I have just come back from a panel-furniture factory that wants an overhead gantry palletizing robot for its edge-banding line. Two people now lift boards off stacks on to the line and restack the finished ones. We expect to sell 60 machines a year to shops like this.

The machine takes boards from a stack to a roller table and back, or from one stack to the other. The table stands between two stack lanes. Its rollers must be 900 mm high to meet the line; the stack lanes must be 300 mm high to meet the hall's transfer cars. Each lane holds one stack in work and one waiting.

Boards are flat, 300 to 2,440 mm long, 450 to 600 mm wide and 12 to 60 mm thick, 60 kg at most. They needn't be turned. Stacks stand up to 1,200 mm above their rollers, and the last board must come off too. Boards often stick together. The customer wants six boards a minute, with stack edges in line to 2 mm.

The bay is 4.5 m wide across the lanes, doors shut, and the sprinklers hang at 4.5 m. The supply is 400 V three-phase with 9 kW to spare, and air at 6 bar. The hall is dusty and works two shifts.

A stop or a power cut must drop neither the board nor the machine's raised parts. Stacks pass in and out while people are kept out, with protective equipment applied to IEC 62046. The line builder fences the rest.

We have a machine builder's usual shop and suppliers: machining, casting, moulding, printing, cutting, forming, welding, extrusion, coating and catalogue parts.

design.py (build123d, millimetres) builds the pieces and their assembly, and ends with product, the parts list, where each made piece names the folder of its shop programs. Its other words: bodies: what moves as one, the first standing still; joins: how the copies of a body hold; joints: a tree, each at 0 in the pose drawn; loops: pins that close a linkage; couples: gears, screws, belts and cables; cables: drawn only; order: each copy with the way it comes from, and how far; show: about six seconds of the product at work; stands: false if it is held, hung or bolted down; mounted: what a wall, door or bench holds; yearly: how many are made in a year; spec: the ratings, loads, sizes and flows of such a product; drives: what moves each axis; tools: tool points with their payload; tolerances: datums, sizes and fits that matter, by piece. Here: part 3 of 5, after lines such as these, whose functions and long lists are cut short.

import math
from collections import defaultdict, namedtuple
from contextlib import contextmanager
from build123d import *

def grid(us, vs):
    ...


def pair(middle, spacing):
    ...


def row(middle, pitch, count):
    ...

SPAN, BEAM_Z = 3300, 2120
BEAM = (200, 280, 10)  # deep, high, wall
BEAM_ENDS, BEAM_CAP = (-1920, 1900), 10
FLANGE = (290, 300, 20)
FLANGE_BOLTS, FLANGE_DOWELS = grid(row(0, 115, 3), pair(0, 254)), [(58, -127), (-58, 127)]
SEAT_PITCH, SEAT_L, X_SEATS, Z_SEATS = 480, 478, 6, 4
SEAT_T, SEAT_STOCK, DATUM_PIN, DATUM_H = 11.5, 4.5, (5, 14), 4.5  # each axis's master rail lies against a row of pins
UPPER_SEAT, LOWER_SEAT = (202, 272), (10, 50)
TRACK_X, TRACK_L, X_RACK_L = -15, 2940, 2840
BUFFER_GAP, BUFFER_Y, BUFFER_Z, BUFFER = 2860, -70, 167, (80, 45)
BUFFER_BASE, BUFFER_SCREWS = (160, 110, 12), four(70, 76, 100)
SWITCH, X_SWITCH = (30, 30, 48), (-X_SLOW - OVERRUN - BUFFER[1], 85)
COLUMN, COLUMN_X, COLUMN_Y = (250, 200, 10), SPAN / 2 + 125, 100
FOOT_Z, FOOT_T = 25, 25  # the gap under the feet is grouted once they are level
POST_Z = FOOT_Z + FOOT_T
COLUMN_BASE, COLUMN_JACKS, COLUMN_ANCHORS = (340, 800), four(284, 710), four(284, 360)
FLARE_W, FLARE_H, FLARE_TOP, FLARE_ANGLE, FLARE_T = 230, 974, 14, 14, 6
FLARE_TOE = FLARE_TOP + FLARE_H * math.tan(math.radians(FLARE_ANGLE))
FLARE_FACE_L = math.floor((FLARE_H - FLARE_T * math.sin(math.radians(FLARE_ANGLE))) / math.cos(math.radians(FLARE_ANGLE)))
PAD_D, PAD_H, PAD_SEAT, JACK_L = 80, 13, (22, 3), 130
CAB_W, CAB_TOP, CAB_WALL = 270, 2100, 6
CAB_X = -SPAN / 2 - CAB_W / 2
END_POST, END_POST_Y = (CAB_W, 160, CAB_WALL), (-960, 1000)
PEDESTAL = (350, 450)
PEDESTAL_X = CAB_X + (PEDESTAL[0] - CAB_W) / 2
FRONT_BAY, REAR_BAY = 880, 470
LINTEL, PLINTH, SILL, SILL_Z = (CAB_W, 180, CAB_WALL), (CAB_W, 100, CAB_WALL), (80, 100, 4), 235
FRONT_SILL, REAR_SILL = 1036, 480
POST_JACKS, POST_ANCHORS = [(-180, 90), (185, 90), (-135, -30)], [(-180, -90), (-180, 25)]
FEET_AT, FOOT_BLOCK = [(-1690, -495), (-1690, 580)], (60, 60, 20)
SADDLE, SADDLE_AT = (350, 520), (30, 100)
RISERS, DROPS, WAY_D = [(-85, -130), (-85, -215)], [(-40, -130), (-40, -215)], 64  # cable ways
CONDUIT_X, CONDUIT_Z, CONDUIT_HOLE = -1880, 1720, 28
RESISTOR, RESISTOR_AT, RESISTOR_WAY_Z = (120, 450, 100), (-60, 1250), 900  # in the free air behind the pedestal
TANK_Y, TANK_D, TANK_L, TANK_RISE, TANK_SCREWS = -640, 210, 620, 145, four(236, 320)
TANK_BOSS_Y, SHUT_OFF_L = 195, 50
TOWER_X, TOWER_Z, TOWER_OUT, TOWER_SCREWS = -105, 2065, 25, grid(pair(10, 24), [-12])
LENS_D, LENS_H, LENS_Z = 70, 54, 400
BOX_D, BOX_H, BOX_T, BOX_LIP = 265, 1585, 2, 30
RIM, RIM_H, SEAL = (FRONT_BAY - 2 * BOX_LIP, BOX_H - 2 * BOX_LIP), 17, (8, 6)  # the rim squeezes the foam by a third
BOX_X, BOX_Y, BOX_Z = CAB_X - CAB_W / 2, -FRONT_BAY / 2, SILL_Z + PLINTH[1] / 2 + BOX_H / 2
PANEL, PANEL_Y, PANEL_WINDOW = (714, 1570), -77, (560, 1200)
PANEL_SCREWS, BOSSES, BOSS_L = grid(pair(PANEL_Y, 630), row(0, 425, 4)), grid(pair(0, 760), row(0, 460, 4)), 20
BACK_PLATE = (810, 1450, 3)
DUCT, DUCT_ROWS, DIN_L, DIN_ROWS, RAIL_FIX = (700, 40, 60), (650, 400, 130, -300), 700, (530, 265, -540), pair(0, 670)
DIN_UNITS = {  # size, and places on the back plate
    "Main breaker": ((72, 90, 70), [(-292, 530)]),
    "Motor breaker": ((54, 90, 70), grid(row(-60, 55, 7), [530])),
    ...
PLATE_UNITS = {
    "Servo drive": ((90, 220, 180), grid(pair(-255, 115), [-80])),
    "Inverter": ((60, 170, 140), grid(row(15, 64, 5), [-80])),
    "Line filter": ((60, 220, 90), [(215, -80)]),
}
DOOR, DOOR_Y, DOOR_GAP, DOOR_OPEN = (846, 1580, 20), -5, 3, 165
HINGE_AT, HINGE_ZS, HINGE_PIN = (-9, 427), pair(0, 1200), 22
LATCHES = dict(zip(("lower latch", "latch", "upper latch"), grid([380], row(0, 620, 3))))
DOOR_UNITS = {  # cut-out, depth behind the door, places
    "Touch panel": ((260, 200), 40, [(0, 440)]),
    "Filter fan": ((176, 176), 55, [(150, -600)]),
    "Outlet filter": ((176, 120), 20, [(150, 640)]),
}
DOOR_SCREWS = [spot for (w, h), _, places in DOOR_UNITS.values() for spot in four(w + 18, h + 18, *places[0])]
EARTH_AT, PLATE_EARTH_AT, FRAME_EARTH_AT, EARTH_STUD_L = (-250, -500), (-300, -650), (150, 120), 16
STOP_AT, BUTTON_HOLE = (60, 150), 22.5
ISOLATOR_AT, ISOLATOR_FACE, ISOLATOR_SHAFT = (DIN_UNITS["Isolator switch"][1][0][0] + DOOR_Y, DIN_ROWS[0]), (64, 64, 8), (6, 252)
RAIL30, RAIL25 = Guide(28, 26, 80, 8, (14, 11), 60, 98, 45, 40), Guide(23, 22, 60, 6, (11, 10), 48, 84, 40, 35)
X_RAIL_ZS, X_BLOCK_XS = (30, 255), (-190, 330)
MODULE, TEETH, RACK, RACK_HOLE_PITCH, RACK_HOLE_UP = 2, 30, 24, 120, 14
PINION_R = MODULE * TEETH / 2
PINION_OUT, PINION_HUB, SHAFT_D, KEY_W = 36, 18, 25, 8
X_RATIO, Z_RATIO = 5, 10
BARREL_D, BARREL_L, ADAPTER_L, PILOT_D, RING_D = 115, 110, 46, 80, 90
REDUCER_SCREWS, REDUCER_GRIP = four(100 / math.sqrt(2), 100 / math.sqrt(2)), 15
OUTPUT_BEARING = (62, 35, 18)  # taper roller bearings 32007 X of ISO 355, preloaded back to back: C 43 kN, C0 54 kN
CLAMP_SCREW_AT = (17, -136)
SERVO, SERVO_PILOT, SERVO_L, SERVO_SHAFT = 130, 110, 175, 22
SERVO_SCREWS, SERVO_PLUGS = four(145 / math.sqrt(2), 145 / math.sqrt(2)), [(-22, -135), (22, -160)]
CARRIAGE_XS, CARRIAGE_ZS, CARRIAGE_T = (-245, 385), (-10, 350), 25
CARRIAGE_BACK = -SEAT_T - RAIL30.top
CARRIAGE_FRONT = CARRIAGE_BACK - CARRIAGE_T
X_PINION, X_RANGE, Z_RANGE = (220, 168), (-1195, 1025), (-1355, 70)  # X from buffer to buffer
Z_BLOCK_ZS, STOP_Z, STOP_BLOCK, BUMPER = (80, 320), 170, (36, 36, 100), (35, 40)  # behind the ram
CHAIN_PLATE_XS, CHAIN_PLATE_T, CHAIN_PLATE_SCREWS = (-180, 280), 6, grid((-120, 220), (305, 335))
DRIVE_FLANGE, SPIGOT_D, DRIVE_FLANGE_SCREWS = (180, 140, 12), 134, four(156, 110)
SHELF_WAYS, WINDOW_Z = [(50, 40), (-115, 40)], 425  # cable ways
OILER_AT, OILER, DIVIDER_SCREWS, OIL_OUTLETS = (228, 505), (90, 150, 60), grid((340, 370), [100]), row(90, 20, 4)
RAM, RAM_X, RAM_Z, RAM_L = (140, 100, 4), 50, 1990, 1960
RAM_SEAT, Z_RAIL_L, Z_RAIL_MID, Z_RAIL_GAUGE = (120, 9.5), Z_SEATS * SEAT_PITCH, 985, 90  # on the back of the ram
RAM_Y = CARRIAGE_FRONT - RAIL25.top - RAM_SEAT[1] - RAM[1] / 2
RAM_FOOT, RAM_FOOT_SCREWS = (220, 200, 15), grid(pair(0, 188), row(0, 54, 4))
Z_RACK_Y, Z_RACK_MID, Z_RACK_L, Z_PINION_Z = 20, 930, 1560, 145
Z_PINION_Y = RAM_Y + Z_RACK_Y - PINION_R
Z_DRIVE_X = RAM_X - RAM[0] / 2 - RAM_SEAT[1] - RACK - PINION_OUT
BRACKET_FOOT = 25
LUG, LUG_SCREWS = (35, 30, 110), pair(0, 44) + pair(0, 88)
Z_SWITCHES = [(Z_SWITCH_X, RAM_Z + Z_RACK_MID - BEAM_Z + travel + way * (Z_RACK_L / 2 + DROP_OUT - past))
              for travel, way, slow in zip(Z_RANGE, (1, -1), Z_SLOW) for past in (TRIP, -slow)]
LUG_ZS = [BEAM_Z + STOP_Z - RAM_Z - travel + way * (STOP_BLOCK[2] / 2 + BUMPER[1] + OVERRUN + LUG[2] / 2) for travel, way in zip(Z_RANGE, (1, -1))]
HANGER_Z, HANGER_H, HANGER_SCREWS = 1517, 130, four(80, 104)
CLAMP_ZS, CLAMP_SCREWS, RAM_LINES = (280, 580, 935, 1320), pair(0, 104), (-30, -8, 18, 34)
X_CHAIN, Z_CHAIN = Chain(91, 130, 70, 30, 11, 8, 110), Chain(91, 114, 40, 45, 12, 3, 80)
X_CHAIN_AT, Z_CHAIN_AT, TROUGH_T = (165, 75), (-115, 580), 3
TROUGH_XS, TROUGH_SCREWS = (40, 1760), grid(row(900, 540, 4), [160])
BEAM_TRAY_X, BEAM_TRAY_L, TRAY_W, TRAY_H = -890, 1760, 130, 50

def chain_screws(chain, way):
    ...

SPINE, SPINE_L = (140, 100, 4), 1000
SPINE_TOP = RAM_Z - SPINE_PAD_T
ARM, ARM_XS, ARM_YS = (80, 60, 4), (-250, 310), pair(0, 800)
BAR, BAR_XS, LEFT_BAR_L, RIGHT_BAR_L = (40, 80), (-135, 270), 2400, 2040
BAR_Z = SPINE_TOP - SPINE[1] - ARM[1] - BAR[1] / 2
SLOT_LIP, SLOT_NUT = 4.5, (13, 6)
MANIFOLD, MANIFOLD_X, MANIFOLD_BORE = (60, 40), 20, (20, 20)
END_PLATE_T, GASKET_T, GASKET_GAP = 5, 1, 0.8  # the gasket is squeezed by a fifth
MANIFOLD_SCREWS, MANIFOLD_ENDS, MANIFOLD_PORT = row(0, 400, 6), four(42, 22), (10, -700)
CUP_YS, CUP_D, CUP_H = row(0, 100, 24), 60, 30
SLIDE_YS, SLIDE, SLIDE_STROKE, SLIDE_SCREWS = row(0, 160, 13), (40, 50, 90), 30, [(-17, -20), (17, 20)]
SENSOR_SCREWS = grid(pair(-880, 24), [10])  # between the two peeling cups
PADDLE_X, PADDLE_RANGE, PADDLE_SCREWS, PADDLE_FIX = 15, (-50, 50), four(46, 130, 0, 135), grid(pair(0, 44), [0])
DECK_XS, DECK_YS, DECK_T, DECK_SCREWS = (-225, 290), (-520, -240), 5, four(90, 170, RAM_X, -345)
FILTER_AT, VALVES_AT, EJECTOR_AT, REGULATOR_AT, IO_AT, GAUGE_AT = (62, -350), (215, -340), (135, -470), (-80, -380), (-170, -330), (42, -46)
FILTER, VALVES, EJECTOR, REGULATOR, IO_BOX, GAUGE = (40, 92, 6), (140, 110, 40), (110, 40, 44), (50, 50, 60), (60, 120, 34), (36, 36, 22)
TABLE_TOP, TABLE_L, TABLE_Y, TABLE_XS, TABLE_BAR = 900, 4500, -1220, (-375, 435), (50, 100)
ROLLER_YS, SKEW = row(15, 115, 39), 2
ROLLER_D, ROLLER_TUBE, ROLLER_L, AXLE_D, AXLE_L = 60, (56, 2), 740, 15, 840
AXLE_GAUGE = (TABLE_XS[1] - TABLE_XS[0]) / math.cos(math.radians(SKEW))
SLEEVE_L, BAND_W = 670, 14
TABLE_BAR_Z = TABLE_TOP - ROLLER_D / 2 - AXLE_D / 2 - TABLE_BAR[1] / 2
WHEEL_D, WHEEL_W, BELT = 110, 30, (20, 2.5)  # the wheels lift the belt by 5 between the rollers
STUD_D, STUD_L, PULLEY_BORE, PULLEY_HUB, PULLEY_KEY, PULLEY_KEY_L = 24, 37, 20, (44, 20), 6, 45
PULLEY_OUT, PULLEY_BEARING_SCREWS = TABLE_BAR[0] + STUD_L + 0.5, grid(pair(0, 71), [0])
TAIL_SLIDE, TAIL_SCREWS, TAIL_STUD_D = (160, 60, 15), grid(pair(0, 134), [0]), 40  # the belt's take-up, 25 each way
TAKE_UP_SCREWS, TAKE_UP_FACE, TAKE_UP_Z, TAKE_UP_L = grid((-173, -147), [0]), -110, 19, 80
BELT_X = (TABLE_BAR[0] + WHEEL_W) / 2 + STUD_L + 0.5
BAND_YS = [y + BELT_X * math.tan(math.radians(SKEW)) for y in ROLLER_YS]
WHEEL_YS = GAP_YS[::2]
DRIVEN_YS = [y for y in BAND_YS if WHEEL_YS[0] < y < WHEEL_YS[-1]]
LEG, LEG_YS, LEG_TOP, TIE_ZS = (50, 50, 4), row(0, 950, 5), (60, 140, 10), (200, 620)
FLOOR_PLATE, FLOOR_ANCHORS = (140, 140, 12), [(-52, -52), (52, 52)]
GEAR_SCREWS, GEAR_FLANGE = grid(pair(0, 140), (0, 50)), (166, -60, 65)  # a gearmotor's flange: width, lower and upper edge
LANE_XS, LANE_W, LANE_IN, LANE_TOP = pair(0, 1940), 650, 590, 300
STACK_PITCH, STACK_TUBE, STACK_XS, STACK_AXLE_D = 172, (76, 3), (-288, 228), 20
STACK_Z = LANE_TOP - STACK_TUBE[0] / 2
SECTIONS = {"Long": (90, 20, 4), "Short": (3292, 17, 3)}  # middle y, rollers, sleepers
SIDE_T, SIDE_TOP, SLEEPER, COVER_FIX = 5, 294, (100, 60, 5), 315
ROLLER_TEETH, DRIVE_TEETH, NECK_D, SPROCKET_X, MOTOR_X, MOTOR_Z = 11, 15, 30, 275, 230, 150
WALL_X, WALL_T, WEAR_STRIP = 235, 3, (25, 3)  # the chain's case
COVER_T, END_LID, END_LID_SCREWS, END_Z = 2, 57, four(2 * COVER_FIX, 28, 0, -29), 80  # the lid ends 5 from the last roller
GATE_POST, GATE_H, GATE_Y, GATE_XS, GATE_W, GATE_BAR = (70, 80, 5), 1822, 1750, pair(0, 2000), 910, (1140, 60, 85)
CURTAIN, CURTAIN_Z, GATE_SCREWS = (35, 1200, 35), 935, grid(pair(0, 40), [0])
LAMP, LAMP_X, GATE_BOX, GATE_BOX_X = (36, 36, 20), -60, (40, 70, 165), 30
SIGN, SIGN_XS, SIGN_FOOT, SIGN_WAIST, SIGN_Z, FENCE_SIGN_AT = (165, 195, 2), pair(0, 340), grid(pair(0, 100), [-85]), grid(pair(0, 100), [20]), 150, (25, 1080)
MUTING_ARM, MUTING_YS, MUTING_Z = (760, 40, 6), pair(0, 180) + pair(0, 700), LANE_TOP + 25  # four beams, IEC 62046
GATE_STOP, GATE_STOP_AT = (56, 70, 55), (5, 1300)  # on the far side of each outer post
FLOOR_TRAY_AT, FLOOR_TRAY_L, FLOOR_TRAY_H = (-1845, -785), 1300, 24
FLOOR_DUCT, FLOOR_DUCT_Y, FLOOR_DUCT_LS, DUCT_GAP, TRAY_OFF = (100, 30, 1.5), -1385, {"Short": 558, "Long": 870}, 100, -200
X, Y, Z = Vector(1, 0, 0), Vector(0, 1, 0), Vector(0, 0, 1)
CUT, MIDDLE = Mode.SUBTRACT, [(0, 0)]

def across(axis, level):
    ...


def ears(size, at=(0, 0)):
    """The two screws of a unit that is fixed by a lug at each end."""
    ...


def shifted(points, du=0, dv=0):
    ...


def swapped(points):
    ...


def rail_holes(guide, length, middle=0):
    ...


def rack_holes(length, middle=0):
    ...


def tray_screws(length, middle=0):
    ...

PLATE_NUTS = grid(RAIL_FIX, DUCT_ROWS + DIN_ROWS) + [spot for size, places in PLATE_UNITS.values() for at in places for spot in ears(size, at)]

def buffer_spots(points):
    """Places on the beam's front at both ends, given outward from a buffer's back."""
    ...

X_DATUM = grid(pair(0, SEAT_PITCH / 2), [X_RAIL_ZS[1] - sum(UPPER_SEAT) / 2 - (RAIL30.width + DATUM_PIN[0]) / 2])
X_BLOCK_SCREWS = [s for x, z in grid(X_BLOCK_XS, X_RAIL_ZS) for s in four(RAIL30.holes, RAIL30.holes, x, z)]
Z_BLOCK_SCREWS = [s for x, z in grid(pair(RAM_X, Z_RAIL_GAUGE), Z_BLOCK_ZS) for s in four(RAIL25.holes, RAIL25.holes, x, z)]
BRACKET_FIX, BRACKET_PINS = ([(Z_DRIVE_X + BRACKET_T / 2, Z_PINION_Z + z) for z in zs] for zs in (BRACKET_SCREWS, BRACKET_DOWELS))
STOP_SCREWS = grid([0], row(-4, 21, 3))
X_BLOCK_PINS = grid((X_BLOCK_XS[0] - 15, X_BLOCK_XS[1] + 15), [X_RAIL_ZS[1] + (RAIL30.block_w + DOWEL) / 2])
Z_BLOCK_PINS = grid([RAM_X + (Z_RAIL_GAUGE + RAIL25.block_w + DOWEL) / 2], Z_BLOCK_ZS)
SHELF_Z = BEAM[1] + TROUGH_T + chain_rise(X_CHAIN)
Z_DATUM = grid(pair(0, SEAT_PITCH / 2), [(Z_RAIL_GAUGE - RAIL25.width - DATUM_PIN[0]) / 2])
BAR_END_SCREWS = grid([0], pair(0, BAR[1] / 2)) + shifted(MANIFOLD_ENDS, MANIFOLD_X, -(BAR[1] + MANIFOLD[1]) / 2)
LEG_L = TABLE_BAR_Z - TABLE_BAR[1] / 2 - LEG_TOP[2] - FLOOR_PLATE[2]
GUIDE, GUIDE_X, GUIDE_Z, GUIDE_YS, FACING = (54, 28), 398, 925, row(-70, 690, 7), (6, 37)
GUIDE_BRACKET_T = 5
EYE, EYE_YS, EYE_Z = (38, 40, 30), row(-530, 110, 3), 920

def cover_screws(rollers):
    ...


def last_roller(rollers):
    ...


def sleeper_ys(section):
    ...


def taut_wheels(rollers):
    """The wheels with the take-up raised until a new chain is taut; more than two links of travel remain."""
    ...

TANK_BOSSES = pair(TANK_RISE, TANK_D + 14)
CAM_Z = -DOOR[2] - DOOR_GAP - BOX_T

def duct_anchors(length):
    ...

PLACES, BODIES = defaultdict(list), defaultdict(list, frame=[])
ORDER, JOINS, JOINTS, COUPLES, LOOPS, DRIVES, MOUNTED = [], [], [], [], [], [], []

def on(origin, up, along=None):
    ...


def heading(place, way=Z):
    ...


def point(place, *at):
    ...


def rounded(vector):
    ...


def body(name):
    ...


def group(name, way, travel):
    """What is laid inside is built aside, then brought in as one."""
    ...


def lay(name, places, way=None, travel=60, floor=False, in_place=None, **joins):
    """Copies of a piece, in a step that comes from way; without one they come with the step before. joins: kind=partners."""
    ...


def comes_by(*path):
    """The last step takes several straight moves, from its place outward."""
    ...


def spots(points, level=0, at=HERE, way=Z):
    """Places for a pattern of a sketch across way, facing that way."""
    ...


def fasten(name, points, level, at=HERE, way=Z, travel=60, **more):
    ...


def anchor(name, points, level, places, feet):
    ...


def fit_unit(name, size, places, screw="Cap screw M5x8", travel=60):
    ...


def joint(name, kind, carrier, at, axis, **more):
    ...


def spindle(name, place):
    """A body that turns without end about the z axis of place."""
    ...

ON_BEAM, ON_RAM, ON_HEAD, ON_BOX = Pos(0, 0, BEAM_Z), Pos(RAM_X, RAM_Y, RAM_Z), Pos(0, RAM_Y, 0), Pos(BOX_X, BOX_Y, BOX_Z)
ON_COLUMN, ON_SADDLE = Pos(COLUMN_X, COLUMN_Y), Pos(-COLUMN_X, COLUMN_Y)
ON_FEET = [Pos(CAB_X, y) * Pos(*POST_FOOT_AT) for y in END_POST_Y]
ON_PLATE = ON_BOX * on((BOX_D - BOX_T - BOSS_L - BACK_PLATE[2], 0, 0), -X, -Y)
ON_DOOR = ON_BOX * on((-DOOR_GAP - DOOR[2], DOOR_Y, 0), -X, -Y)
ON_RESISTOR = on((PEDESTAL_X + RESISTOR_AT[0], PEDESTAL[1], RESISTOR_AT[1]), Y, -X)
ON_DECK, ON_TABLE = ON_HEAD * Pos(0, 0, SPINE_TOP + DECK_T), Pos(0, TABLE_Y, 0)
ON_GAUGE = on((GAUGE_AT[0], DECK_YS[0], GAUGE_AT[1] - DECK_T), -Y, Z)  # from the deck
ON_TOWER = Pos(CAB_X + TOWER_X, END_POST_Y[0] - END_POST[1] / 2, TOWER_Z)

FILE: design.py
DRIVE_AT = {"X": ON_BEAM * on((X_PINION[0], CARRIAGE_BACK - REDUCER_GRIP, X_PINION[1]), Y, Z), "Z": ON_BEAM * on((Z_DRIVE_X, Z_PINION_Y, Z_PINION_Z), X, Y)}
SERVO_AT = {axis: DRIVE_AT[axis] * Pos(0, 0, -BARREL_L - ADAPTER_L) * Rot(0, 0, turn) for axis, turn in (("X", 0), ("Z", 90))}
CHAINS = {"X": (X_CHAIN, ON_BEAM * Pos(*X_CHAIN_AT, BEAM[1] + TROUGH_T + X_CHAIN.height / 2 + 0.5)),
          "Z": (Z_CHAIN, ON_BEAM * on((Z_CHAIN_AT[0], CARRIAGE_BACK - Z_CHAIN.height / 2 - 0.5, Z_CHAIN_AT[1]), -Y, Z))}


DUCT_ENDS = [("Short", LANE_XS[0]), ("Long", 0), ("Long", LANE_XS[1])]


def build_floor_ways():
    tray = Pos(*FLOOR_TRAY_AT) * Rot(0, 0, 90)
    anchor("Duct anchor", grid(tray_screws(FLOOR_TRAY_L), [0]), 4, [tray], lay("Floor cable tray", tray, Z, floor=True))
    for size, x in DUCT_ENDS:
        at = Pos(x + TRAY_OFF - DUCT_GAP / 2, FLOOR_DUCT_Y)
        anchor("Duct anchor", duct_anchors(FLOOR_DUCT_LS[size]), 4, [at], lay(f"{size} floor duct", at, Z, floor=True))


def fit_tray(name, at, fixings):
    lay(name, at * Rot(0, 0, 90), Z)
    fasten("Button screw M6x12", grid([0], fixings), 4, at)


def build_column():
    at, head_z, half = ON_COLUMN, CAB_TOP - FLANGE[2], COLUMN[1] / 2
    pads = lay("Levelling pad", spots(COLUMN_JACKS, 0, at), Z, floor=True)
    with group("column", Z, 200):
        base = lay("Column base", at * Pos(0, 0, FOOT_Z), Z)
        post = lay("Column tube", at * Pos(0, 0, POST_Z), Z, weld=base)
        lay("Column head", at * Pos(0, 0, head_z), Z, weld=post)
        for turn in (0, 180):
            side = at * Rot(0, 0, turn) * Pos(0, -half, POST_Z)
            cheeks = lay("Flare cheek", [side * Pos(x, 0) for x in pair(0, FLARE_W - FLARE_T)], heading(side, -Y), 400, weld=post)
            face = lay("Flare face", side * Pos(0, -FLARE_TOE) * Rot(90 - FLARE_ANGLE, 0, 0) * Pos(0, FLARE_FACE_L / 2), heading(side, -Y), 400, weld=cheeks + base)
            lay("Flare cap", side * Pos(0, -(FLARE_TOP + FLARE_T) / 2, FLARE_H), heading(side, -Y), weld=post + cheeks)
        fasten("Jack screw", COLUMN_JACKS, PAD_H - PAD_SEAT[1] + JACK_L, at, rests=pads)
        fasten("Jack lock nut", COLUMN_JACKS, FOOT_Z, at, -Z)


def build_cabinet():
    low, lintel_z = SILL_Z - PLINTH[1] / 2, CAB_TOP - LINTEL[1] / 2
    pads = lay("Levelling pad", [place for foot in ON_FEET for place in spots(POST_JACKS, 0, foot)], Z, floor=True)
    with group("cabinet frame", Z, 200):
        middle = Pos(PEDESTAL_X, PEDESTAL[1] / 2, low)
        sole = lay("Pedestal floor", middle * Pos(0, 0, -10), Z)
        front = lay("Pedestal half", middle, Z, weld=sole)
        rear = lay("Pedestal half", middle * Rot(0, 0, 180), Y, 300, weld=sole + front)
        plinths = lay("Front plinth", Pos(CAB_X, 0, SILL_Z), -Y, weld=front) + lay("Rear plinth", Pos(CAB_X, PEDESTAL[1], SILL_Z), Y, weld=rear)
        floor = lay("Box floor", ON_BOX * Pos(BOX_D / 2, 0, -BOX_H / 2), Z, weld=plinths[:1])
        shell = lay("Box shell", ON_BOX, -Y, 1000, weld=floor + front)
        roof = lay("Box roof", ON_BOX * Pos(BOX_D / 2, 0, BOX_H / 2 - BOX_T), Z, 300, weld=shell)
        lay("Box lip", [ON_BOX, ON_BOX * Rot(180, 0, 0)], -X, weld=roof + floor)
        lay("Box rim", [ON_BOX * on((-RIM_H / 2, y - BOX_T / 2, 0), Y, X) for y in pair(0, RIM[0])], -X, weld=shell)
        fasten("Box boss", BOSSES, -BACK_PLATE[2] - BOSS_L, ON_PLATE, travel=300, weld=shell)
        fasten("Box boss", [FRAME_EARTH_AT], BOX_T - BOX_H / 2, ON_BOX, weld=floor)
        lintels = lay("Front lintel", Pos(CAB_X, 0, lintel_z), -Y, weld=front) + lay("Rear lintel", Pos(CAB_X, PEDESTAL[1], lintel_z), Y, weld=rear)
        for name, y, way, foot, *beams in zip(("Front post", "Rear post"), END_POST_Y, (-Y, Y), ON_FEET, plinths, lintels):
            post = lay(name, Pos(CAB_X, y, POST_Z), way, weld=beams)
            lay("Post cap", Pos(CAB_X, y, CAB_TOP - CAB_WALL), Z, weld=post)
            lay("Post foot", foot * Pos(0, 0, FOOT_Z), -Z, weld=post)
        lay("Saddle", ON_SADDLE * Pos(*SADDLE_AT, CAB_TOP), Z, weld=front + rear + lintels)
        sill_x = CAB_X + (CAB_W + SILL[0]) / 2
        for name, y, end, way, plinth in zip(("Front sill", "Rear sill"), (0, PEDESTAL[1]), (-FRONT_SILL, PEDESTAL[1] + REAR_SILL), (-Y, Y), plinths):
            sill = lay(name, Pos(sill_x, y, SILL_Z), X, 100, weld=[plinth])
            lay("Sill cap", on((sill_x, end, SILL_Z), way, X), way, weld=sill)
        lay("Foot block", spots(FEET_AT, low - FOOT_BLOCK[2]), -Z, 200, weld=plinths)
        lay("Bay mesh", Pos(-SPAN / 2 - 20, PEDESTAL[1] + REAR_BAY / 2, low + PLINTH[1] + 2) * Rot(0, 0, -90), X, 200, weld=rear + post)
        lay("Hinge pin half", [ON_BOX * Pos(*HINGE_AT, z) for z in HINGE_ZS], -X, weld=shell)
        lay("Jack screw", [place for foot in ON_FEET for place in spots(POST_JACKS, PAD_H - PAD_SEAT[1] + JACK_L, foot)], -Z, 150, rests=pads)
        for foot in ON_FEET:
            fasten("Jack lock nut", POST_JACKS, FOOT_Z, foot, -Z)
        lay("Levelling foot", spots(FEET_AT), -Z, floor=True)
    anchor("Frame anchor", POST_ANCHORS, POST_Z, ON_FEET, ["Post foot-1", "Post foot-2"])
    lay("Frame grommet", spots(shifted(RISERS, CAB_X), CAB_TOP - CAB_WALL), Z, snap=lintels[:1])
    lay("Frame grommet", spots(shifted(RISERS, CAB_X), CAB_TOP - LINTEL[1]), -Z, 20, snap=lintels[:1])
    lay("Roof cable gland", [Pos(*at, BOX_Z + BOX_H / 2 - BOX_T) for at in shifted(RISERS, CAB_X)], Z, 20, snap=roof)
    lay("Floor cable gland", [Pos(*at, BOX_Z - BOX_H / 2 - CAB_WALL) for at in shifted(DROPS, CAB_X)], Z, snap=plinths[:1])
    comes_by([0, 0, 60], [-300, 0, 0])
    lay("Frame grommet", spots(shifted(DROPS, CAB_X), low), -Z, snap=plinths[:1])
    fasten("Box conduit bush", [(CONDUIT_X, CONDUIT_Z), (PEDESTAL_X, RESISTOR_WAY_Z)], CAB_WALL, way=-Y, snap=front)
    fasten("Pedestal conduit bush", [(2 * PEDESTAL_X - CONDUIT_X, CONDUIT_Z), (PEDESTAL_X, RESISTOR_WAY_Z)], PEDESTAL[1] - CAB_WALL, way=Y, snap=rear)
    fit_unit("Braking resistor", RESISTOR, [ON_RESISTOR], "Cap screw M5x10")
    fasten("Clinch nut M6", PANEL_SCREWS, BOX_D - BOX_T, ON_BOX, -X, 300, press=shell)
    lay("Inner panel", ON_BOX * on((BOX_D, PANEL_Y, 0), X, Y), X, 100)
    fasten("Button screw M6x12", PANEL_SCREWS, BOX_D + BOX_T, ON_BOX, X)


def build_controls():
    with group("switchgear", -X, 400):
        sheet = lay("Back plate", ON_PLATE * Pos(0, 0, -BACK_PLATE[2]), -X)
        fasten("Clinch nut M5", PLATE_NUTS, -BACK_PLATE[2], ON_PLATE, -Z, press=sheet)
        fasten("Cap screw M6x16", [PLATE_EARTH_AT], -BACK_PLATE[2], ON_PLATE, -Z)  # earth stud
        fasten("Nut M6", [PLATE_EARTH_AT], 0, ON_PLATE)
        lay("Wire duct", [ON_PLATE * Pos(0, v) for v in DUCT_ROWS], -X)
        fasten("Cap screw M5x8", grid(RAIL_FIX, DUCT_ROWS), 2, ON_PLATE, travel=80)
        rails = dict(zip(DIN_ROWS, lay("DIN rail", [ON_PLATE * Pos(0, v) for v in DIN_ROWS], -X)))
        fasten("Cap screw M5x8", grid(RAIL_FIX, DIN_ROWS), 1, ON_PLATE)
        for name, (_, places) in DIN_UNITS.items():
            lay(name, [ON_PLATE * Pos(*at) for at in places], -X, snap=[rails[places[0][1]]])
        for name, (size, places) in PLATE_UNITS.items():
            fit_unit(name, size, [ON_PLATE * Pos(*at) for at in places])
    fasten("Wide washer M8", BOSSES, 0, ON_PLATE, travel=300)
    fasten("Hex bolt M8x20", BOSSES, 2, ON_PLATE, travel=300)
    fasten("Washer M8", [FRAME_EARTH_AT], BOX_T + BOSS_L - BOX_H / 2, ON_BOX)
    fasten("Hex bolt M8x16", [FRAME_EARTH_AT], BOX_T + BOSS_L - BOX_H / 2 + 1.6, ON_BOX)  # the frame's earth bolt, on a bare boss
    with body("door"), group("door", Z, 40):
        door = lay("Door", ON_DOOR, -X)
        lay("Hinge socket half", [ON_BOX * Pos(*HINGE_AT, z) for z in HINGE_ZS], Y, weld=door)
        fasten("Clinch nut M6", DOOR_SCREWS, -BOX_T, ON_DOOR, -Z, press=door)
        fasten("Clinch nut M5", ears(ISOLATOR_FACE, ISOLATOR_AT), -BOX_T, ON_DOOR, -Z, press=door)
        fasten("Cap screw M6x16", [EARTH_AT], 0, ON_DOOR)  # earth stud, on a bare spot
        fasten("Nut M6", [EARTH_AT], -BOX_T, ON_DOOR, -Z)
        lay("Door seal", ON_DOOR * Pos(DOOR_Y, 0, -BOX_T - SEAL[1]), X, glue=door)
        for front, back, places in (("Stop button", "Stop contact block", [STOP_AT]), ("Lock case", "Lock nut", LATCHES.values())):
            lay(front, [ON_DOOR * Pos(*at) for at in places], -X)
            lay(back, [ON_DOOR * Pos(*at) for at in places], X)
        for name, at in LATCHES.items():
            with body(name):
                lay("Lock knob", ON_DOOR * Pos(*at), -X)
    comes_by([0, 0, HINGE_PIN + 1], [-300, 0, 0])
    joint("door", "hinge", "frame", point(ON_BOX, *HINGE_AT, HINGE_ZS[0]), -Z, range=[0, DOOR_OPEN], after=dict.fromkeys(LATCHES, 90))
    for k, (name, at) in enumerate(LATCHES.items(), 1):
        through_cutout = [30, 0, 0], [0, at[0], DOOR_UNITS["Touch panel"][2][0][1] - at[1]], [-300, 0, 0]
        with body(name):
            lay("Lock cam", ON_DOOR * Pos(*at), X)
            comes_by(*through_cutout)
            fasten("Button screw M6x12", [at], CAM_Z - 4, ON_DOOR, -Z)
            comes_by(*through_cutout)
        joint(name, "hinge", "door", point(ON_DOOR, *at), -X, range=[0, 90], holds_by=[f"Lock case-{k}", f"Lock knob-{k}"])
    with body("door"):
        for name, (_, deep, places) in DOOR_UNITS.items():
            lay(name, [ON_DOOR * Pos(*at) for at in places], -X, deep + 20)
        fasten("Cap screw M6x16", DOOR_SCREWS, 7, ON_DOOR)
        fit_unit("Isolator handle", ISOLATOR_FACE, [ON_DOOR * Pos(*ISOLATOR_AT)])


def build_beam():
    deep, high, _ = BEAM
    front = lambda z, y=0, x=TRACK_X: ON_BEAM * on((x, y, z), -Y, X)
    with group("beam", Z, 200):
        beam = lay("Beam tube", ON_BEAM, Z)
        for x, way in ((BEAM_ENDS[0] + BEAM_CAP, -X), (BEAM_ENDS[1] - BEAM_CAP, X)):
            lay("Beam cap", ON_BEAM * on((x, deep / 2, high / 2), way, Y), way, weld=beam)
        pad = lay("Beam pad", ON_COLUMN * Pos(0, 0, CAB_TOP), -Z, weld=beam)
        for turn, way in ((0, -Y), (180, Y)):
            lay("Beam lug", ON_SADDLE * Rot(0, 0, turn) * Pos(0, -(FLANGE[1] + deep) / 4, BEAM_Z), way, weld=beam)
        uppers, lowers = ([front(sum(edges) / 2, 0, x) for x in row(TRACK_X, SEAT_PITCH, X_SEATS)] for edges in (UPPER_SEAT, LOWER_SEAT))
        seats = lay("Upper seat", uppers, -Y, weld=beam)
        lay("Lower seat", lowers, -Y, weld=beam)
    for at, z, way, tight in ((ON_COLUMN, CAB_TOP, -Z, pad), (ON_SADDLE, BEAM_Z, Z, ["Saddle-1"])):
        fasten("Washer M16", FLANGE_BOLTS, z + way.Z * FLANGE[2], at, way)
        fasten("Hex bolt M16x40", FLANGE_BOLTS, z + way.Z * (FLANGE[2] + 3), at, way)
        fasten("Dowel 12x30", FLANGE_DOWELS, z - way.Z * 15, at, way, press=tight)  # reamed through both plates once the beam is level
    anchor("Frame anchor", COLUMN_ANCHORS, POST_Z, [ON_COLUMN], ["Column base-1"])  # drilled through the base where the beam has put it
    for at, seat in zip(uppers, seats):
        fasten("Dowel 5x14", X_DATUM, SEAT_T + DATUM_H - DATUM_PIN[1], at, press=[seat])
    for z in X_RAIL_ZS[::-1]:  # the second rail and the rack are clocked from the master rail
        lay("X rail", front(z, -SEAT_T), -Y)
        fasten("Cap screw M8x25", grid(rail_holes(RAIL30, TRACK_L), [0]), RAIL30.height - RAIL30.sink[1], front(z, -SEAT_T))
    rack = ON_BEAM * Pos(TRACK_X, -SEAT_T - RACK, X_PINION[1] + PINION_R)
    lay("X rack", rack, -Y)
    fasten("Cap screw M6x25", grid(rack_holes(X_RACK_L), [RACK_HOLE_UP]), 7, rack, -Y)
    with body("carriage"):
        for x in X_BLOCK_XS:
            lay("X guide block", [front(z, -SEAT_T, x) for z in X_RAIL_ZS], X, 2000 - x)
    for way in (-1, 1):
        end = ON_BEAM * on((TRACK_X + way * (BUFFER_GAP / 2 + BUFFER[1]), 0, BUFFER_Z), -Y, X * way)
        with group(f"{'left' if way < 0 else 'right'} buffer", -Y, 150):
            t = BUFFER_BASE[2]
            base = lay("Buffer base", end * Pos(BUFFER_BASE[0] / 2, 0), -Y)
            upright = lay("Buffer upright", end * on((0, 0, t + 50), X, Z), -Y, weld=base)
            lay("Buffer gusset", end * Pos(t, 0, t), -Y, 120, weld=base + upright)
            lay("End buffer", end * on((0, 0, -BUFFER_Y), -X, Z), X * -way)
        fasten("Hex bolt M10x25", BUFFER_SCREWS, t, end)
    fit_unit("Slow-down switch", SWITCH, [front(z, 0, x) for x, z in buffer_spots([X_SWITCH])], "Cap screw M5x10")

def build_reducer(axis, ratio):
    """Reducer with its pinion. The backlash is set by shifting the rack in its screw holes."""
    at, back = DRIVE_AT[axis], -heading(DRIVE_AT[axis])
    with group(f"{axis} reducer", back, 100):
        lay(f"{axis} reducer housing", at, back)
        lay(f"{axis} reducer adapter", at)
        lay(f"{axis} reducer bearing", [at * Pos(0, 0, z) for z in (-2 - OUTPUT_BEARING[2], -50)])
        with spindle(f"{axis} rotor", at):
            sun = lay(f"{axis} sun shaft", at)
        with spindle(f"{axis} pinion", at):
            carrier = lay(f"{axis} planet carrier", at)
            pinion = lay(f"{axis} pinion", at, -back)
            fasten("Set screw M5x8", [(0, (PINION_HUB + PINION_OUT) / 2)], SHAFT_D / 2 + 11, at, X)
    fasten("Cap screw M8x30", REDUCER_SCREWS, REDUCER_GRIP, at)
    COUPLES.append({"follows": f"{axis} pinion", "drive": axis, "ratio": -math.degrees(1 / PINION_R), "between": pinion + [f"{axis} rack-1"], "unit": True})
    COUPLES.append({"follows": f"{axis} rotor", "drive": f"{axis} pinion", "ratio": ratio, "between": sun + carrier, "unit": True})


def fit_servo(axis):
    motor = SERVO_AT[axis]
    lay(f"{axis} servo housing", motor, -heading(motor), 100)
    stator = lay(f"{axis} servo stator", motor)
    lay(f"{axis} servo bearing", [motor * Pos(0, 0, z) for z in (-18, -SERVO_L)])
    for name in ("encoder", "encoder cover") + ("servo brake",) * (axis == "Z"):
        lay(f"{axis} {name}", motor)
    with body(f"{axis} rotor"):
        rotor = lay(f"{axis} servo rotor", motor, clamp=[f"{axis} sun shaft-1"])
    fasten("Cap screw M8x25", SERVO_SCREWS, -12, motor, -Z, 250)
    with body(f"{axis} rotor"):
        fasten("Cap screw M6x20", [CLAMP_SCREW_AT], 8, DRIVE_AT[axis], Y, 85)
    return stator + rotor


def build_ram():
    back = ON_RAM * on((0, RAM[1] / 2, Z_RAIL_MID), Y, Z)
    seat = back * Pos(0, 0, RAM_SEAT[1])
    with body("ram"), group("ram", -Y, 200):
        ram = lay("Ram tube", ON_RAM, Z)
        lay("Tube cap", ON_RAM * Pos(0, 0, RAM_L - RAM[2]), Z, weld=ram)
        lay("Ram foot", ON_RAM, -Z, weld=ram)
        places = [back * Pos(z, 0) for z in row(0, SEAT_PITCH, Z_SEATS)]
        pads = [lay(name, at, Y, weld=ram) for name, at in zip(("Lower lug seat", *["Ram seat"] * (Z_SEATS - 2), "Upper lug seat"), places)]
        lay("Rack seat", ON_RAM * on((-RAM[0] / 2, Z_RACK_Y + RACK_HOLE_UP, Z_RACK_MID), -X, Z), -X, weld=ram)
        for at, pad in zip(places, pads):
            fasten("Dowel 5x14", Z_DATUM, RAM_SEAT[1] + DATUM_H - DATUM_PIN[1], at, press=pad)
        lay("Z rail", [seat * Pos(0, v) for v in pair(0, Z_RAIL_GAUGE)], Y)
        fasten("Cap screw M6x20", grid(rail_holes(RAIL25, Z_RAIL_L), pair(0, Z_RAIL_GAUGE)), RAIL25.height - RAIL25.sink[1], seat)
        rack = ON_RAM * on((-RAM[0] / 2 - RAM_SEAT[1] - RACK, Z_RACK_Y, Z_RACK_MID), Y, Z)
        lay("Z rack", rack, -X)
        fasten("Cap screw M6x25", grid(rack_holes(Z_RACK_L), [RACK_HOLE_UP]), 7, rack, -Y)
        with body("carriage"):
            for z in Z_BLOCK_ZS:
                lay("Z guide block", [seat * Pos(BEAM_Z + z - RAM_Z - Z_RAIL_MID, v) for v in pair(0, Z_RAIL_GAUGE)], Z, 2000)
        for z in LUG_ZS:
            at = seat * Pos(z - Z_RAIL_MID, 0)
            lug = lay("Stop lug", at, Y)
            fasten("Washer M8", grid(LUG_SCREWS, [0]), LUG[1], at)
            fasten("Hex bolt M8x40", grid(LUG_SCREWS, [0]), LUG[1] + 1.6, at)
            fasten("Dowel 12x30", MIDDLE, 0.5 - RAM_SEAT[1], at, press=lug)  # the seat is reamed through the lug


def build_carriage():
    face = ON_BEAM * on((0, CARRIAGE_BACK, 0), -Y, X)
    with body("carriage"):
        with group("carriage", -Y, 400):
            sheet = lay("Carriage plate", face, -Y)
            fasten("Dowel 12x30", X_BLOCK_PINS, 20, face, -Z, press=sheet)
            fasten("Dowel 12x30", Z_BLOCK_PINS, CARRIAGE_T - 20, face, press=sheet)
            for k, name in enumerate(("Overtravel switch", "Z slow-down switch")):
                fit_unit(name, SWITCH, [face * Pos(*at, CARRIAGE_T) for at in Z_SWITCHES[k::2]], "Cap screw M5x10")
            stop = ON_BEAM * Pos(RAM_X, CARRIAGE_FRONT, STOP_Z)
            lay("Stop block", stop, -Y)
            fasten("Cap screw M10x45", shifted(STOP_SCREWS, RAM_X, STOP_Z), 0, face, -Z)
            for way in (Z, -Z):
                fasten("Ram bumper", [(0, BUMPER[0] / 2 - STOP_BLOCK[1])], way.Z * STOP_BLOCK[2] / 2, stop, way)
            # For service the ram comes off to the front: the upper blocks' screws lie above the beam, the others are run to its key holes.
            build_ram()
            fasten("Cap screw M6x35", Z_BLOCK_SCREWS, 0, face, -Z)
        fasten("Cap screw M8x35", X_BLOCK_SCREWS, CARRIAGE_T, face)
        # Both drives go on, and come off, from the front. Without its drive the ram hangs in the crane or rests on its bumper.
        with group("X gearing", -Y, 150):
            lay("Drive flange", DRIVE_AT["X"], -Y)
            build_reducer("X", X_RATIO)
        fasten("Cap screw M8x25", shifted(swapped(DRIVE_FLANGE_SCREWS), *X_PINION), CARRIAGE_T + DRIVE_FLANGE[2], face, travel=200)
        DRIVES.append({"joint": "X", "by": fit_servo("X"), "rated": 1030, "peak": 2600, "speed": 1800})
        with group("Z gearing", -Y, 200):
            bracket = lay("Drive bracket", DRIVE_AT["Z"], -Y)
            fasten("Dowel 12x30", BRACKET_PINS, CARRIAGE_T + 15, face, -Z, press=bracket)
            build_reducer("Z", Z_RATIO)
        fasten("Cap screw M10x45", BRACKET_FIX, CARRIAGE_T + BRACKET_FOOT, face, travel=200)
        # The amplifier limits the peak. Rated holds up to 940 mm/s; at full speed (3820 rpm) the 3 kW give 2420 N
        DRIVES.append({"joint": "Z", "by": fit_servo("Z"), "rated": 3070, "peak": 6000, "speed": 1200, "brake": True})
        lay("Oil divider", face * Pos(*DIVIDER_SCREWS[0], CARRIAGE_T), -Y)
        fasten("Cap screw M8x30", DIVIDER_SCREWS, CARRIAGE_T + 18, face)
        shelf = lay("Chain plate", ON_BEAM * Pos(0, CARRIAGE_BACK), Z, 100)
        fasten("Hex bolt M8x20", CHAIN_PLATE_SCREWS, -CHAIN_PLATE_T, face, -Z)
        lay("Frame grommet", spots(SHELF_WAYS, SHELF_Z - CHAIN_PLATE_T, ON_BEAM), Z, snap=shelf)
        fit_unit("Lubricator", OILER, [face * Pos(*OILER_AT, -CHAIN_PLATE_T) * Rot(0, 180, 0)])
    JOINTS[:0] = [
        {"name": "X", "type": "slide", "on": "frame", "moves": "carriage", "at": [RAM_X, -SEAT_T, BEAM_Z + X_RAIL_ZS[1]], "axis": [1, 0, 0], "range": X_RANGE},
        {"name": "Z", "type": "slide", "on": "carriage", "moves": "ram", "at": [RAM_X, RAM_Y, BEAM_Z + STOP_Z], "axis": [0, 0, 1], "range": Z_RANGE}]


def slot_nuts(points, bar, length, level, way=Z):
    """T-slot nuts under the face of a bar at level, slid in from its far end."""
    axis = "XYZ"[[abs(v) for v in way].index(1)]
    lay("Slot nut M8", [bar * on(across(axis, level).from_local_coords(uv) - way * SLOT_LIP, -way, Y) for uv in points], Y, length + 50)


def build_head():
    left, right = (ON_HEAD * Pos(x, 0, BAR_Z) for x in BAR_XS)
    top, arm_z = BAR[1] / 2, BAR_Z + (BAR[1] + ARM[1]) / 2
    bar_screws = [(0, y + dy) for y, dy in grid(ARM_YS, pair(0, 44))]
    with body("ram"):
        with group("head frame", -Z, 100):
            spine_at = ON_HEAD * Pos(RAM_X, 0, SPINE_TOP - SPINE[1] / 2)
            spine = lay("Spine", spine_at * Pos(0, -SPINE_L / 2), Z)
            for way in (Y, -Y):
                lay("Tube cap", spine_at * on(way * SPINE_L / 2, way, X), way, weld=spine)
            lay("Spine pad", ON_HEAD * Pos(RAM_X, 0, SPINE_TOP), Z, weld=spine)
            lay("Cross arm", [ON_HEAD * Pos(ARM_XS[0], y, arm_z) for y in ARM_YS], -Z, weld=spine)
        fasten("Hex bolt M10x30", RAM_FOOT_SCREWS, RAM_FOOT[2], ON_RAM, travel=35)
        with group("cup bar", -Z, 100):
            lay("Left bar", left, Z)
            slot_nuts(bar_screws, left, LEFT_BAR_L, top)
            slot_nuts(grid([0], MANIFOLD_SCREWS), left, LEFT_BAR_L, -top, -Z)
            manifold = left * Pos(MANIFOLD_X, 0, -top - MANIFOLD[1] / 2)
            lay("Vacuum manifold", manifold, -Z)
            fasten("Cap screw M8x50", grid([0], MANIFOLD_SCREWS), -top - MANIFOLD[1], left, -Z)
            for way in (Y, -Y):
                lay("Bar gasket", manifold * on(way * (LEFT_BAR_L / 2 - GASKET_T), way, X), way)
                lay("Bar end plate", left * Pos(way * (LEFT_BAR_L + END_PLATE_T) / 2), way)
                fasten("Cap screw M5x16", BAR_END_SCREWS, way.Y * (LEFT_BAR_L / 2 + END_PLATE_T), left, way)
            lay("Suction cup", spots(grid([0], CUP_YS), -MANIFOLD[1] / 2, manifold), -Z)
            fasten("Hose nipple", [(MANIFOLD_PORT[1], 0)], MANIFOLD[0] / 2, manifold, X)
            lay("Board sensor", manifold * Pos(-MANIFOLD[0] / 2, SENSOR_SCREWS[0][0] + 12, SENSOR_SCREWS[0][1]), -X)
            fasten("Cap screw M5x16", SENSOR_SCREWS, -MANIFOLD[0] / 2 - 8, manifold, -X)
        with group("slide bar", -Z, 400):
            lay("Right bar", right, Z)
            slot_nuts(bar_screws, right, RIGHT_BAR_L, top)
            lay("Slide nut strip", [right * on((SLOT_LIP - BAR[0] / 2, y, z), X, Y) for y, z in SLIDE_SCREWS], Y, RIGHT_BAR_L + 50)
            for k, y in enumerate(SLIDE_YS, 1):
                at = right * Pos(-(BAR[0] + SLIDE[0]) / 2, y)
                cylinder = lay("Cup cylinder", at, -X)
                with body(f"cup {k}"):
                    piston = lay("Cup rod", at)
                    lay("Suction cup", at * Pos(0, 0, -top - MANIFOLD[1]), -Z)
                fasten("Cap screw M6x50", SLIDE_SCREWS, -SLIDE[0] / 2, at, -X)
                joint(f"cup {k}", "slide", "ram", at.position, Z, range=[0, SLIDE_STROKE])
                DRIVES.append({"joint": f"cup {k}", "by": cylinder + piston, "rated": 100, "peak": 110, "speed": 200})
            end = right * Pos(0, -RIGHT_BAR_L / 2)
            lay("Paddle mount", end, -Y)
            fasten("Cap screw M8x25", grid([0], pair(0, top)), -8, end, -Y)
            at = end * Pos(PADDLE_X, -27)  # the paddle only squares a board that the rollers bring at a creep, 3 m/min
            cylinder = lay("Paddle cylinder", at, -Y)
            with body("paddle"):
                piston = lay("Paddle rods", at)
                lay("Paddle", at * Pos(0, 0, -90), -Z)
                fasten("Cap screw M5x10", PADDLE_FIX, -93, at, -Z)
            fasten("Cap screw M6x45", PADDLE_SCREWS, -19, at, -Y)
            joint("paddle", "slide", "ram", at.position, Z, range=PADDLE_RANGE)
            DRIVES.append({"joint": "paddle", "by": cylinder + piston, "rated": 150, "peak": 158, "speed": 200})
        for bar in (left, right):
            fasten("Washer M8", bar_screws, top + ARM[2], bar, travel=80)
            fasten("Cap screw M8x16", bar_screws, top + ARM[2] + 1.6, bar, travel=80)
        lay("Valve deck", ON_DECK * Pos(0, 0, -DECK_T), -Y, 400)
        fasten("Cap screw M4x10", DECK_SCREWS, 0, ON_DECK)
        fit_unit("Vacuum filter", FILTER, [ON_DECK * Pos(*FILTER_AT)])
        for name, size, at in (("Valve island", VALVES, VALVES_AT), ("Vacuum ejector", EJECTOR, EJECTOR_AT),
                               ("Air regulator", REGULATOR, REGULATOR_AT), ("Remote IO module", IO_BOX, IO_AT)):
            fit_unit(name, size, [ON_DECK * Pos(*at)])
        fit_unit("Vacuum switch", GAUGE, [ON_DECK * ON_GAUGE])


def chain_bends(chain, rolled=0.0):
    """The angle at each link's hole, once so many links have rolled from the moving run to the fixed one."""
    first, count = chain.fixed + rolled, 180 // chain.bend
    return [chain.bend * max(0, min(k + 1, first + count) - max(k, first)) for k in range(chain.fixed + count - 1 + chain.moving)]


def chain_places(axis):
    """Each link's place, and the tow end's."""
    chain, at = CHAINS[axis]
    places = []
    for bend in chain_bends(chain):
        places.append(at * Rot(0, -bend, 0))
        at = places[-1] * Pos(chain.pitch, 0)
    return places, at


def build_chain(axis, fixed, towed, screw):
    (chain, start), (places, end) = CHAINS[axis], chain_places(axis)
    with body(fixed):
        lay(f"{axis} chain anchor", start, heading(start))
        fasten(screw, chain_screws(chain, -1), 4.5 - chain.height / 2, start)
    with body(towed):
        lay(f"{axis} chain tow end", end, heading(start))
        fasten("Button screw M6x12", chain_screws(chain, 1), chain.height / 2 - 4.5, end, -Z)
    carrier = fixed
    for k, (place, bend) in enumerate(zip(places, chain_bends(chain)), 1):
        joint(f"{axis} link {k}", "hinge", carrier, place.position, heading(start, -Y), range=[-bend - (k == len(places)), chain.bend - bend], limp=True)
        carrier = f"{axis} link {k}"
        with body(carrier):
            lay(f"{axis} chain link", place, in_place="threaded")
    LOOPS.append({"between": [carrier, towed], "at": rounded(end.position), "axis": rounded(heading(start, -Y))})


def build_services():
    top = ON_BEAM * Pos(0, 0, BEAM[1])
    lay("Chain trough", top, Y, 300)
    fasten("Button screw M6x12", TROUGH_SCREWS, TROUGH_T, top)
    tray = top * Pos(BEAM_TRAY_X, X_CHAIN_AT[1])
    lay("Beam cable tray", tray, Y, 300)
    fasten("Button screw M6x12", grid(tray_screws(BEAM_TRAY_L), [0]), 4, tray)
    with body("ram"):
        front = ON_RAM * Pos(0, -RAM[1] / 2)
        with group("chain hanger", -Y, 60):
            hanger = lay("Chain hanger", front * Pos(0, 0, HANGER_Z), -Y)
            fasten("Clinch nut M6", chain_screws(Z_CHAIN, 1), Z_CHAIN.height / 2 + 3.5, chain_places("Z")[1], press=hanger)
        fasten("Cap screw M4x10", shifted(HANGER_SCREWS, 0, HANGER_Z), -3, front, -Y)
        lay("Cable clamp", [front * Pos(0, 0, z) for z in CLAMP_ZS], -Y)
        fasten("Washer M4", grid(CLAMP_SCREWS, CLAMP_ZS), -17, front, -Y)
        fasten("Cap screw M4x25", grid(CLAMP_SCREWS, CLAMP_ZS), -17.8, front, -Y)
    build_chain("X", "frame", "carriage", "Cap screw M6x16")
    build_chain("Z", "carriage", "ram", "Button screw M6x12")
    tank = Pos(CAB_X, TANK_Y, CAB_TOP)
    with group("air receiver", Z, 100):
        lay("Air receiver", tank, Z)
        fasten("Shut-off valve", [(0, TANK_RISE)], -TANK_L / 2 - 20, tank, -Y)
        for name, z, way in zip(("Drain cock", "Safety valve"), TANK_BOSSES, (-Z, Z)):
            fasten(name, [(0, TANK_BOSS_Y)], z, tank, way)
    fasten("Button screw M6x12", TANK_SCREWS, 4, tank)
    lay("Tower bracket", ON_TOWER, -Y)
    pole = ON_TOWER * Pos(-12, -TOWER_OUT)
    lay("Tower pole", pole)
    lay("Tower base", pole * Pos(0, 0, LENS_Z))
    for k, colour in enumerate(("White", "Green", "Blue", "Amber", "Red")):
        lay(f"{colour} lens", pole * Pos(0, 0, LENS_Z + k * LENS_H))
    fasten("Cap screw M6x16", TOWER_SCREWS, -6, ON_TOWER, -Y)


def gearmotor_place(x, section):
    y, rollers, _ = SECTIONS[section]
    return on((x + MOTOR_X, y + last_roller(rollers), MOTOR_Z), X, Y)


def build_stack_section(lane, x, section):
    y, rollers, _ = SECTIONS[section]
    at, name, motor = Pos(x, y), f"{lane} {'station' if section == 'Long' else 'buffer'}", gearmotor_place(x, section)
    ys, wheels = row(0, STACK_PITCH, rollers), taut_wheels(rollers)
    with group(f"{name} frame", Z, 400):
        beds = lay("Sleeper", [at * Pos(-LANE_W / 2, v, SLEEPER[1] / 2) for v in sleeper_ys(section)], Z, floor=True)
        mount = lay("Motor plate", motor, Z, weld=beds[-1:])
        lay(f"{section} chain wall", at * Pos(WALL_X, 0), Z, 300, weld=beds[:-1] + mount)
        lay(f"{section} side", [at * Rot(0, 0, turn) * Pos(LANE_IN / 2, 0) for turn in (0, 180)], Z, weld=beds)
    wheel = motor * Pos(0, 0, SPROCKET_X - MOTOR_X)
    with group(f"{name} drive", -X, 80):
        case = lay("Stack gearmotor", motor, -X)
        with spindle(name, motor):
            shaft = lay("Stack gearmotor shaft", motor)
            sprocket = lay("Drive sprocket", wheel, X)
            fasten("Set screw M5x8", [(0, -15)], SHAFT_D / 2 + 11, wheel, X)
    fasten("Hex bolt M8x20", GEAR_SCREWS, -10, motor, -Z, 22)
    anchor("Sleeper anchor", MIDDLE, SLEEPER[2], [at * Pos(0, v) for v in sleeper_ys(section)], beds)
    fit_tray(f"{section} lane tray", at * Pos(TRAY_OFF, 0, SLEEPER[1]), sleeper_ys(section))
    DRIVES.append({"joint": name, "by": case + shaft, "rated": 70, "peak": 120, "speed": 250})
    chain = f"{section} roller chain-{len(PLACES[f'{section} roller chain']) + 1}"
    chained = lambda follower, copy, **more: COUPLES.append({"follows": follower, "drive": name, "between": copy + sprocket, "belt": chain, **more})
    idlers = [wheels[k] for k in (2, 4, 5)]
    for k, (v, z, radius) in enumerate(idlers, 1):
        place, idler = at * on((SPROCKET_X, v, z), X, Y), f"{name} idler {k}"
        lay("Idler stud", place, Z, 200)
        with spindle(idler, place):
            chained(idler, lay("Chain idler", place), crossed=radius < 0)
    fasten("Washer M10", [each[:2] for each in idlers], LANE_IN / 2 + SIDE_T, at, X)
    fasten("Hex bolt M10x20", [each[:2] for each in idlers], LANE_IN / 2 + SIDE_T + 2, at, X)
    for k, v in enumerate(ys, 1):
        place, roller = at * on((0, v, STACK_Z), X, Y), f"{name} roller {k}"
        lay("Stack axle", place, Z, 100)
        with spindle(roller, place):
            lay("Stack roller tube", place)
            chained(roller, lay("Sprocket cap", place))
    for way in (X, -X):
        fasten("Hex bolt M10x20", grid(ys, [STACK_Z]), way.X * (LANE_IN / 2 + SIDE_T), at, way)
    lay(f"{section} roller chain", at * Pos(SPROCKET_X, 0), in_place="threaded")
    cover = at * Pos(COVER_FIX, 0, SIDE_TOP)
    with group(f"{name} cover", Z, 60):
        lid = lay(f"{section} cover", cover, Z)
        lay(f"{section} wear strip", at * Pos(SPROCKET_X, 0, SIDE_TOP - WEAR_STRIP[1]), -Z, glue=lid)  # it keeps the chain in the teeth, with 0.5 of play
    fasten("Low screw M5x8", grid([0], cover_screws(rollers)), COVER_T, cover)
    for turn in (0, 180):
        end = at * Rot(0, 0, turn) * Pos(0, rollers * STACK_PITCH / 2, SIDE_TOP)
        lay("Lane end", end, Z, 250)
        fasten("Low screw M5x8", END_LID_SCREWS, COVER_T, end)


TABLE_DRIVE_AT = ON_TABLE * on((TABLE_XS[0] - TABLE_BAR[0] / 2, WHEEL_YS[0], TABLE_BAR_Z - TABLE_BAR[1] / 4), X, Y)


def build_table():
    left, right = (ON_TABLE * Pos(x, 0, TABLE_BAR_Z) for x in TABLE_XS)
    side, top, lead = TABLE_BAR[0] / 2, TABLE_BAR[1] / 2, AXLE_GAUGE * math.sin(math.radians(SKEW))
    for k, y in enumerate(LEG_YS, 1):
        feet = [ON_TABLE * Pos(x, y) for x in TABLE_XS]
        with group(f"trestle {k}", Z, 100):
            plates = lay("Floor plate", feet, Z, floor=True)
            legs = lay("Table leg", [foot * Pos(0, 0, FLOOR_PLATE[2]) for foot in feet], Z, weld=plates)
            for z in TIE_ZS:
                lay("Table tie", feet[0] * Pos(LEG[0] / 2, 0, z), Y, weld=legs)
            lay("Leg top", [foot * Pos(0, 0, FLOOR_PLATE[2] + LEG_L) for foot in feet], Z, weld=legs)
        anchor("Post anchor", FLOOR_ANCHORS, FLOOR_PLATE[2], feet, plates)
    fit_tray("Table cable tray", ON_TABLE * Pos(TRAY_OFF, LEG_YS[1], TIE_ZS[0] + LEG[1] / 2), LEG_YS[1:4])
    leg_screws = [(0, y + dy) for y, dy in grid(LEG_YS, pair(0, 104))]
    for name, bar, ahead in (("Drive side bar", left, 0), ("Guide side bar", right, lead)):
        lay(name, bar, Z)
        slot_nuts(leg_screws, bar, TABLE_L, -top, -Z)
        fasten("Hex bolt M8x20", leg_screws, -top - LEG_TOP[2], bar, -Z)
        lay("Axle nut strip", bar * on((0, ROLLER_YS[len(ROLLER_YS) // 2] + ahead, top - SLOT_LIP), -Z, Y), -Y, TABLE_L + 50)
    motor, slot = TABLE_DRIVE_AT, -top / 2
    slot_nuts(shifted(GEAR_SCREWS, WHEEL_YS[0], slot), left, TABLE_L, -side, -X)
    studs, tail = grid(WHEEL_YS[1:-1], [slot]), left * on((side, WHEEL_YS[-1], slot), X, Y)
    slot_nuts(shifted(PULLEY_BEARING_SCREWS, WHEEL_YS[0], slot) + studs + shifted(TAKE_UP_SCREWS + TAIL_SCREWS, WHEEL_YS[-1], slot), left, TABLE_L, side, X)
    case = lay("Table gearmotor", motor, -X, 140)
    with spindle("table", motor):
        shaft = lay("Table gearmotor shaft", motor)
    fasten("Hex bolt M8x20", GEAR_SCREWS, -10, motor, -Z, 22)
    lay("Pulley bearing", motor * Pos(0, 0, TABLE_BAR[0]), X, 100)  # it takes the belt's pull off the gearbox
    fasten("Cap screw M8x20", PULLEY_BEARING_SCREWS, TABLE_BAR[0] + 10, motor)
    pulley_at = motor * Pos(0, 0, PULLEY_OUT)
    with body("table"):
        lay("Pulley key", motor, heading(motor, X), 20)
        pulley = lay("Drive pulley", pulley_at, X)
        fasten("Set screw M5x8", [(0, WHEEL_W + PULLEY_HUB[1] / 2)], PULLEY_BORE / 2 + 10.5, pulley_at, X)
    DRIVES.append({"joint": "table", "by": case + shaft, "rated": 40, "peak": 70, "speed": 340})
    belted = lambda name, copy, **more: COUPLES.append({"follows": name, "drive": "table", "between": copy + pulley, "belt": "Flat belt-1", **more})
    fasten("Wheel stud", studs, side, left, X)
    with group("tail slide", X, 80):
        slide = lay("Tail slide", tail, X)
        lay("Tail stud", tail * Pos(0, 0, TAIL_SLIDE[2]), X, weld=slide)
    lay("Take-up block", tail, X)
    fasten("Cap screw M8x25", TAIL_SCREWS + TAKE_UP_SCREWS, TAIL_SLIDE[2], tail)
    fasten("Set screw M8x80", [(TAKE_UP_Z, TAIL_SLIDE[2] / 2)], -TAIL_SLIDE[0] / 2 - TAKE_UP_L, tail, -X)
    wheels = grid(WHEEL_YS[1:], [slot])
    for k, place in enumerate(spots(wheels, side + STUD_L + 0.5, left, X), 1):
        with spindle(f"belt wheel {k}", place):
            belted(f"belt wheel {k}", lay("Belt wheel", place, X))
    fasten("Wide washer M8", wheels, side + STUD_L + WHEEL_W + 1, left, X)
    fasten("Cap screw M8x80", studs, side + STUD_L + WHEEL_W + 3, left, X, 100)
    fasten("Cap screw M8x16", wheels[-1:], side + STUD_L + WHEEL_W + 3, left, X)
    lay("Flat belt", left * Pos(BELT_X, 0, slot), in_place="threaded")  # slipped on slack from the side
    for k, (y, band_y) in enumerate(zip(ROLLER_YS, BAND_YS), 1):
        place, roller = left * Pos(0, y, top + AXLE_D / 2) * Rot(0, 0, SKEW) * on((AXLE_GAUGE / 2, 0, 0), X, Z), f"table roller {k}"
        lay("Table axle", place, Z, 100)
        with spindle(roller, place):
            lay("Table roller tube", place)
            lay("Roller sleeve", place * Pos(0, 0, ROLLER_L / 2 - SLEEVE_L))
            band = lay("Drive band", place * Pos(0, 0, BELT_X - AXLE_GAUGE / 2))
        if band_y in DRIVEN_YS:  # the rollers beyond the belt's ends idle
            belted(roller, band, crossed=True)
    for bar, ahead in ((left, 0), (right, lead)):
        fasten("Cap screw M6x25", shifted(grid([0], ROLLER_YS), 0, ahead), top + AXLE_D, bar)
    slot_nuts(grid(GUIDE_YS, [top / 2]), right, TABLE_L, side, X)
    lay("Guide bracket", [right * Pos(side, y, top / 2) for y in GUIDE_YS], X)
    fasten("Hex bolt M8x16", grid(GUIDE_YS, [top / 2]), side + GUIDE_BRACKET_T, right, X)
    guide = ON_TABLE * Pos(GUIDE_X, 0, GUIDE_Z)
    rail = lay("Guide rail", guide, Z)
    fasten("Cap screw M6x16", grid(GUIDE_YS, [0]), GUIDE[0] / 2 + GUIDE_BRACKET_T, guide, X)
    lay("Guide facing", guide * Pos(-(GUIDE[0] + FACING[0]) / 2, 0), -X, glue=rail)
    fit_unit("Photocell", EYE, [guide * on((GUIDE[0] / 2, y, EYE_Z - GUIDE_Z), X, Z) for y in EYE_YS], "Cap screw M5x10")


@contextmanager
def guard(name, places):
    """A weldment on floor plates: welded and coated aside, then stood up and anchored."""
    with group(name, Z, 100):
        plates = lay("Floor plate", places, Z, floor=True)
        yield plates
    anchor("Post anchor", FLOOR_ANCHORS, FLOOR_PLATE[2], places, plates)


def stand(name, places, plates):
    return lay(name, [at * Pos(0, 0, FLOOR_PLATE[2]) for at in places], Z, weld=plates)


def fit_barrels(name, points, level, wall, at, way):
    """Threaded sensors that look along way through a wall, each with its nut."""
    places = spots(points, level, at, way)
    lay(name, places, heading(at, -way))
    lay("Sensor nut", [place * Pos(0, 0, wall) for place in places], heading(at, way), 30)


def gate_posts(x):
    """The outer and the inner post of a gate, each with its x toward the lane."""
    return [Pos(x, GATE_Y) * Rot(0, 0, turn) * Pos(-GATE_W / 2, 0) for turn in ((0, 180) if x < 0 else (180, 0))]


def gate_stop_place(x):
    return on(point(gate_posts(x)[0], GATE_STOP_AT[0], 0, GATE_STOP_AT[1]) + Y * GATE_POST[1] / 2, Y, -X)


def build_gate(x):
    (outer, inner), web = gate_posts(x), -GATE_POST[0] / 2
    for at in (outer, inner):
        with guard(f"gate post {len(PLACES['Gate post']) + 1}", [at * Pos(-MUTING_ARM[2], 0)]) as plates:
            post = stand("Gate post", [at], plates)
            lay("Gate post cap", at * Pos(0, 0, GATE_H), Z, weld=post)
            if at is outer:
                lay("Muting arm", at * on((web, 0, MUTING_Z), -X, Y), heading(at, -X), weld=post)
        fit_unit("Light curtain", CURTAIN, [at * on((web + GATE_POST[2], 0, CURTAIN_Z), X, Y)], travel=200)
    fit_barrels("Muting sensor", grid(MUTING_YS, [MUTING_Z]), web - MUTING_ARM[2], MUTING_ARM[2], outer, X)
    fit_unit("Gate stop button", GATE_STOP, [gate_stop_place(x)])
    bar = Pos(x, GATE_Y, GATE_H + 8)
    units = [("Muting lamp", LAMP, bar * Pos(LAMP_X, 0, 3) * Rot(0, 0, 90)), ("Gate junction box", GATE_BOX, bar * Pos(GATE_BOX_X, 0, 3) * Rot(0, 0, 90))]
    with group(f"gate bar {len(PLACES['Gate bar']) + 1}", Z, 60):
        angle = lay("Gate bar", bar, Z)
        for _, size, at in units:
            fasten("Clinch nut M5", ears(size), -3, at, -Z, press=angle)
        for u in SIGN_XS:
            sign = bar * on((u, 1.5 - GATE_BAR[1] / 2, SIGN_Z), Y, -X)
            lay("Sign plate", sign, Y)
            fasten("Button screw M6x12", SIGN_FOOT, -3, sign, -Z)
            fasten("Nut M6", SIGN_FOOT, SIGN[2], sign)
    fasten("Hex bolt M8x14", GATE_SCREWS, GATE_H + 11, outer)
    lay("Beacon", inner * Pos(0, 0, GATE_H + 11), Z)
    fasten("Hex bolt M8x14", GATE_SCREWS, GATE_H + 14, inner)
    for name, size, at in units:
        fit_unit(name, size, [at])
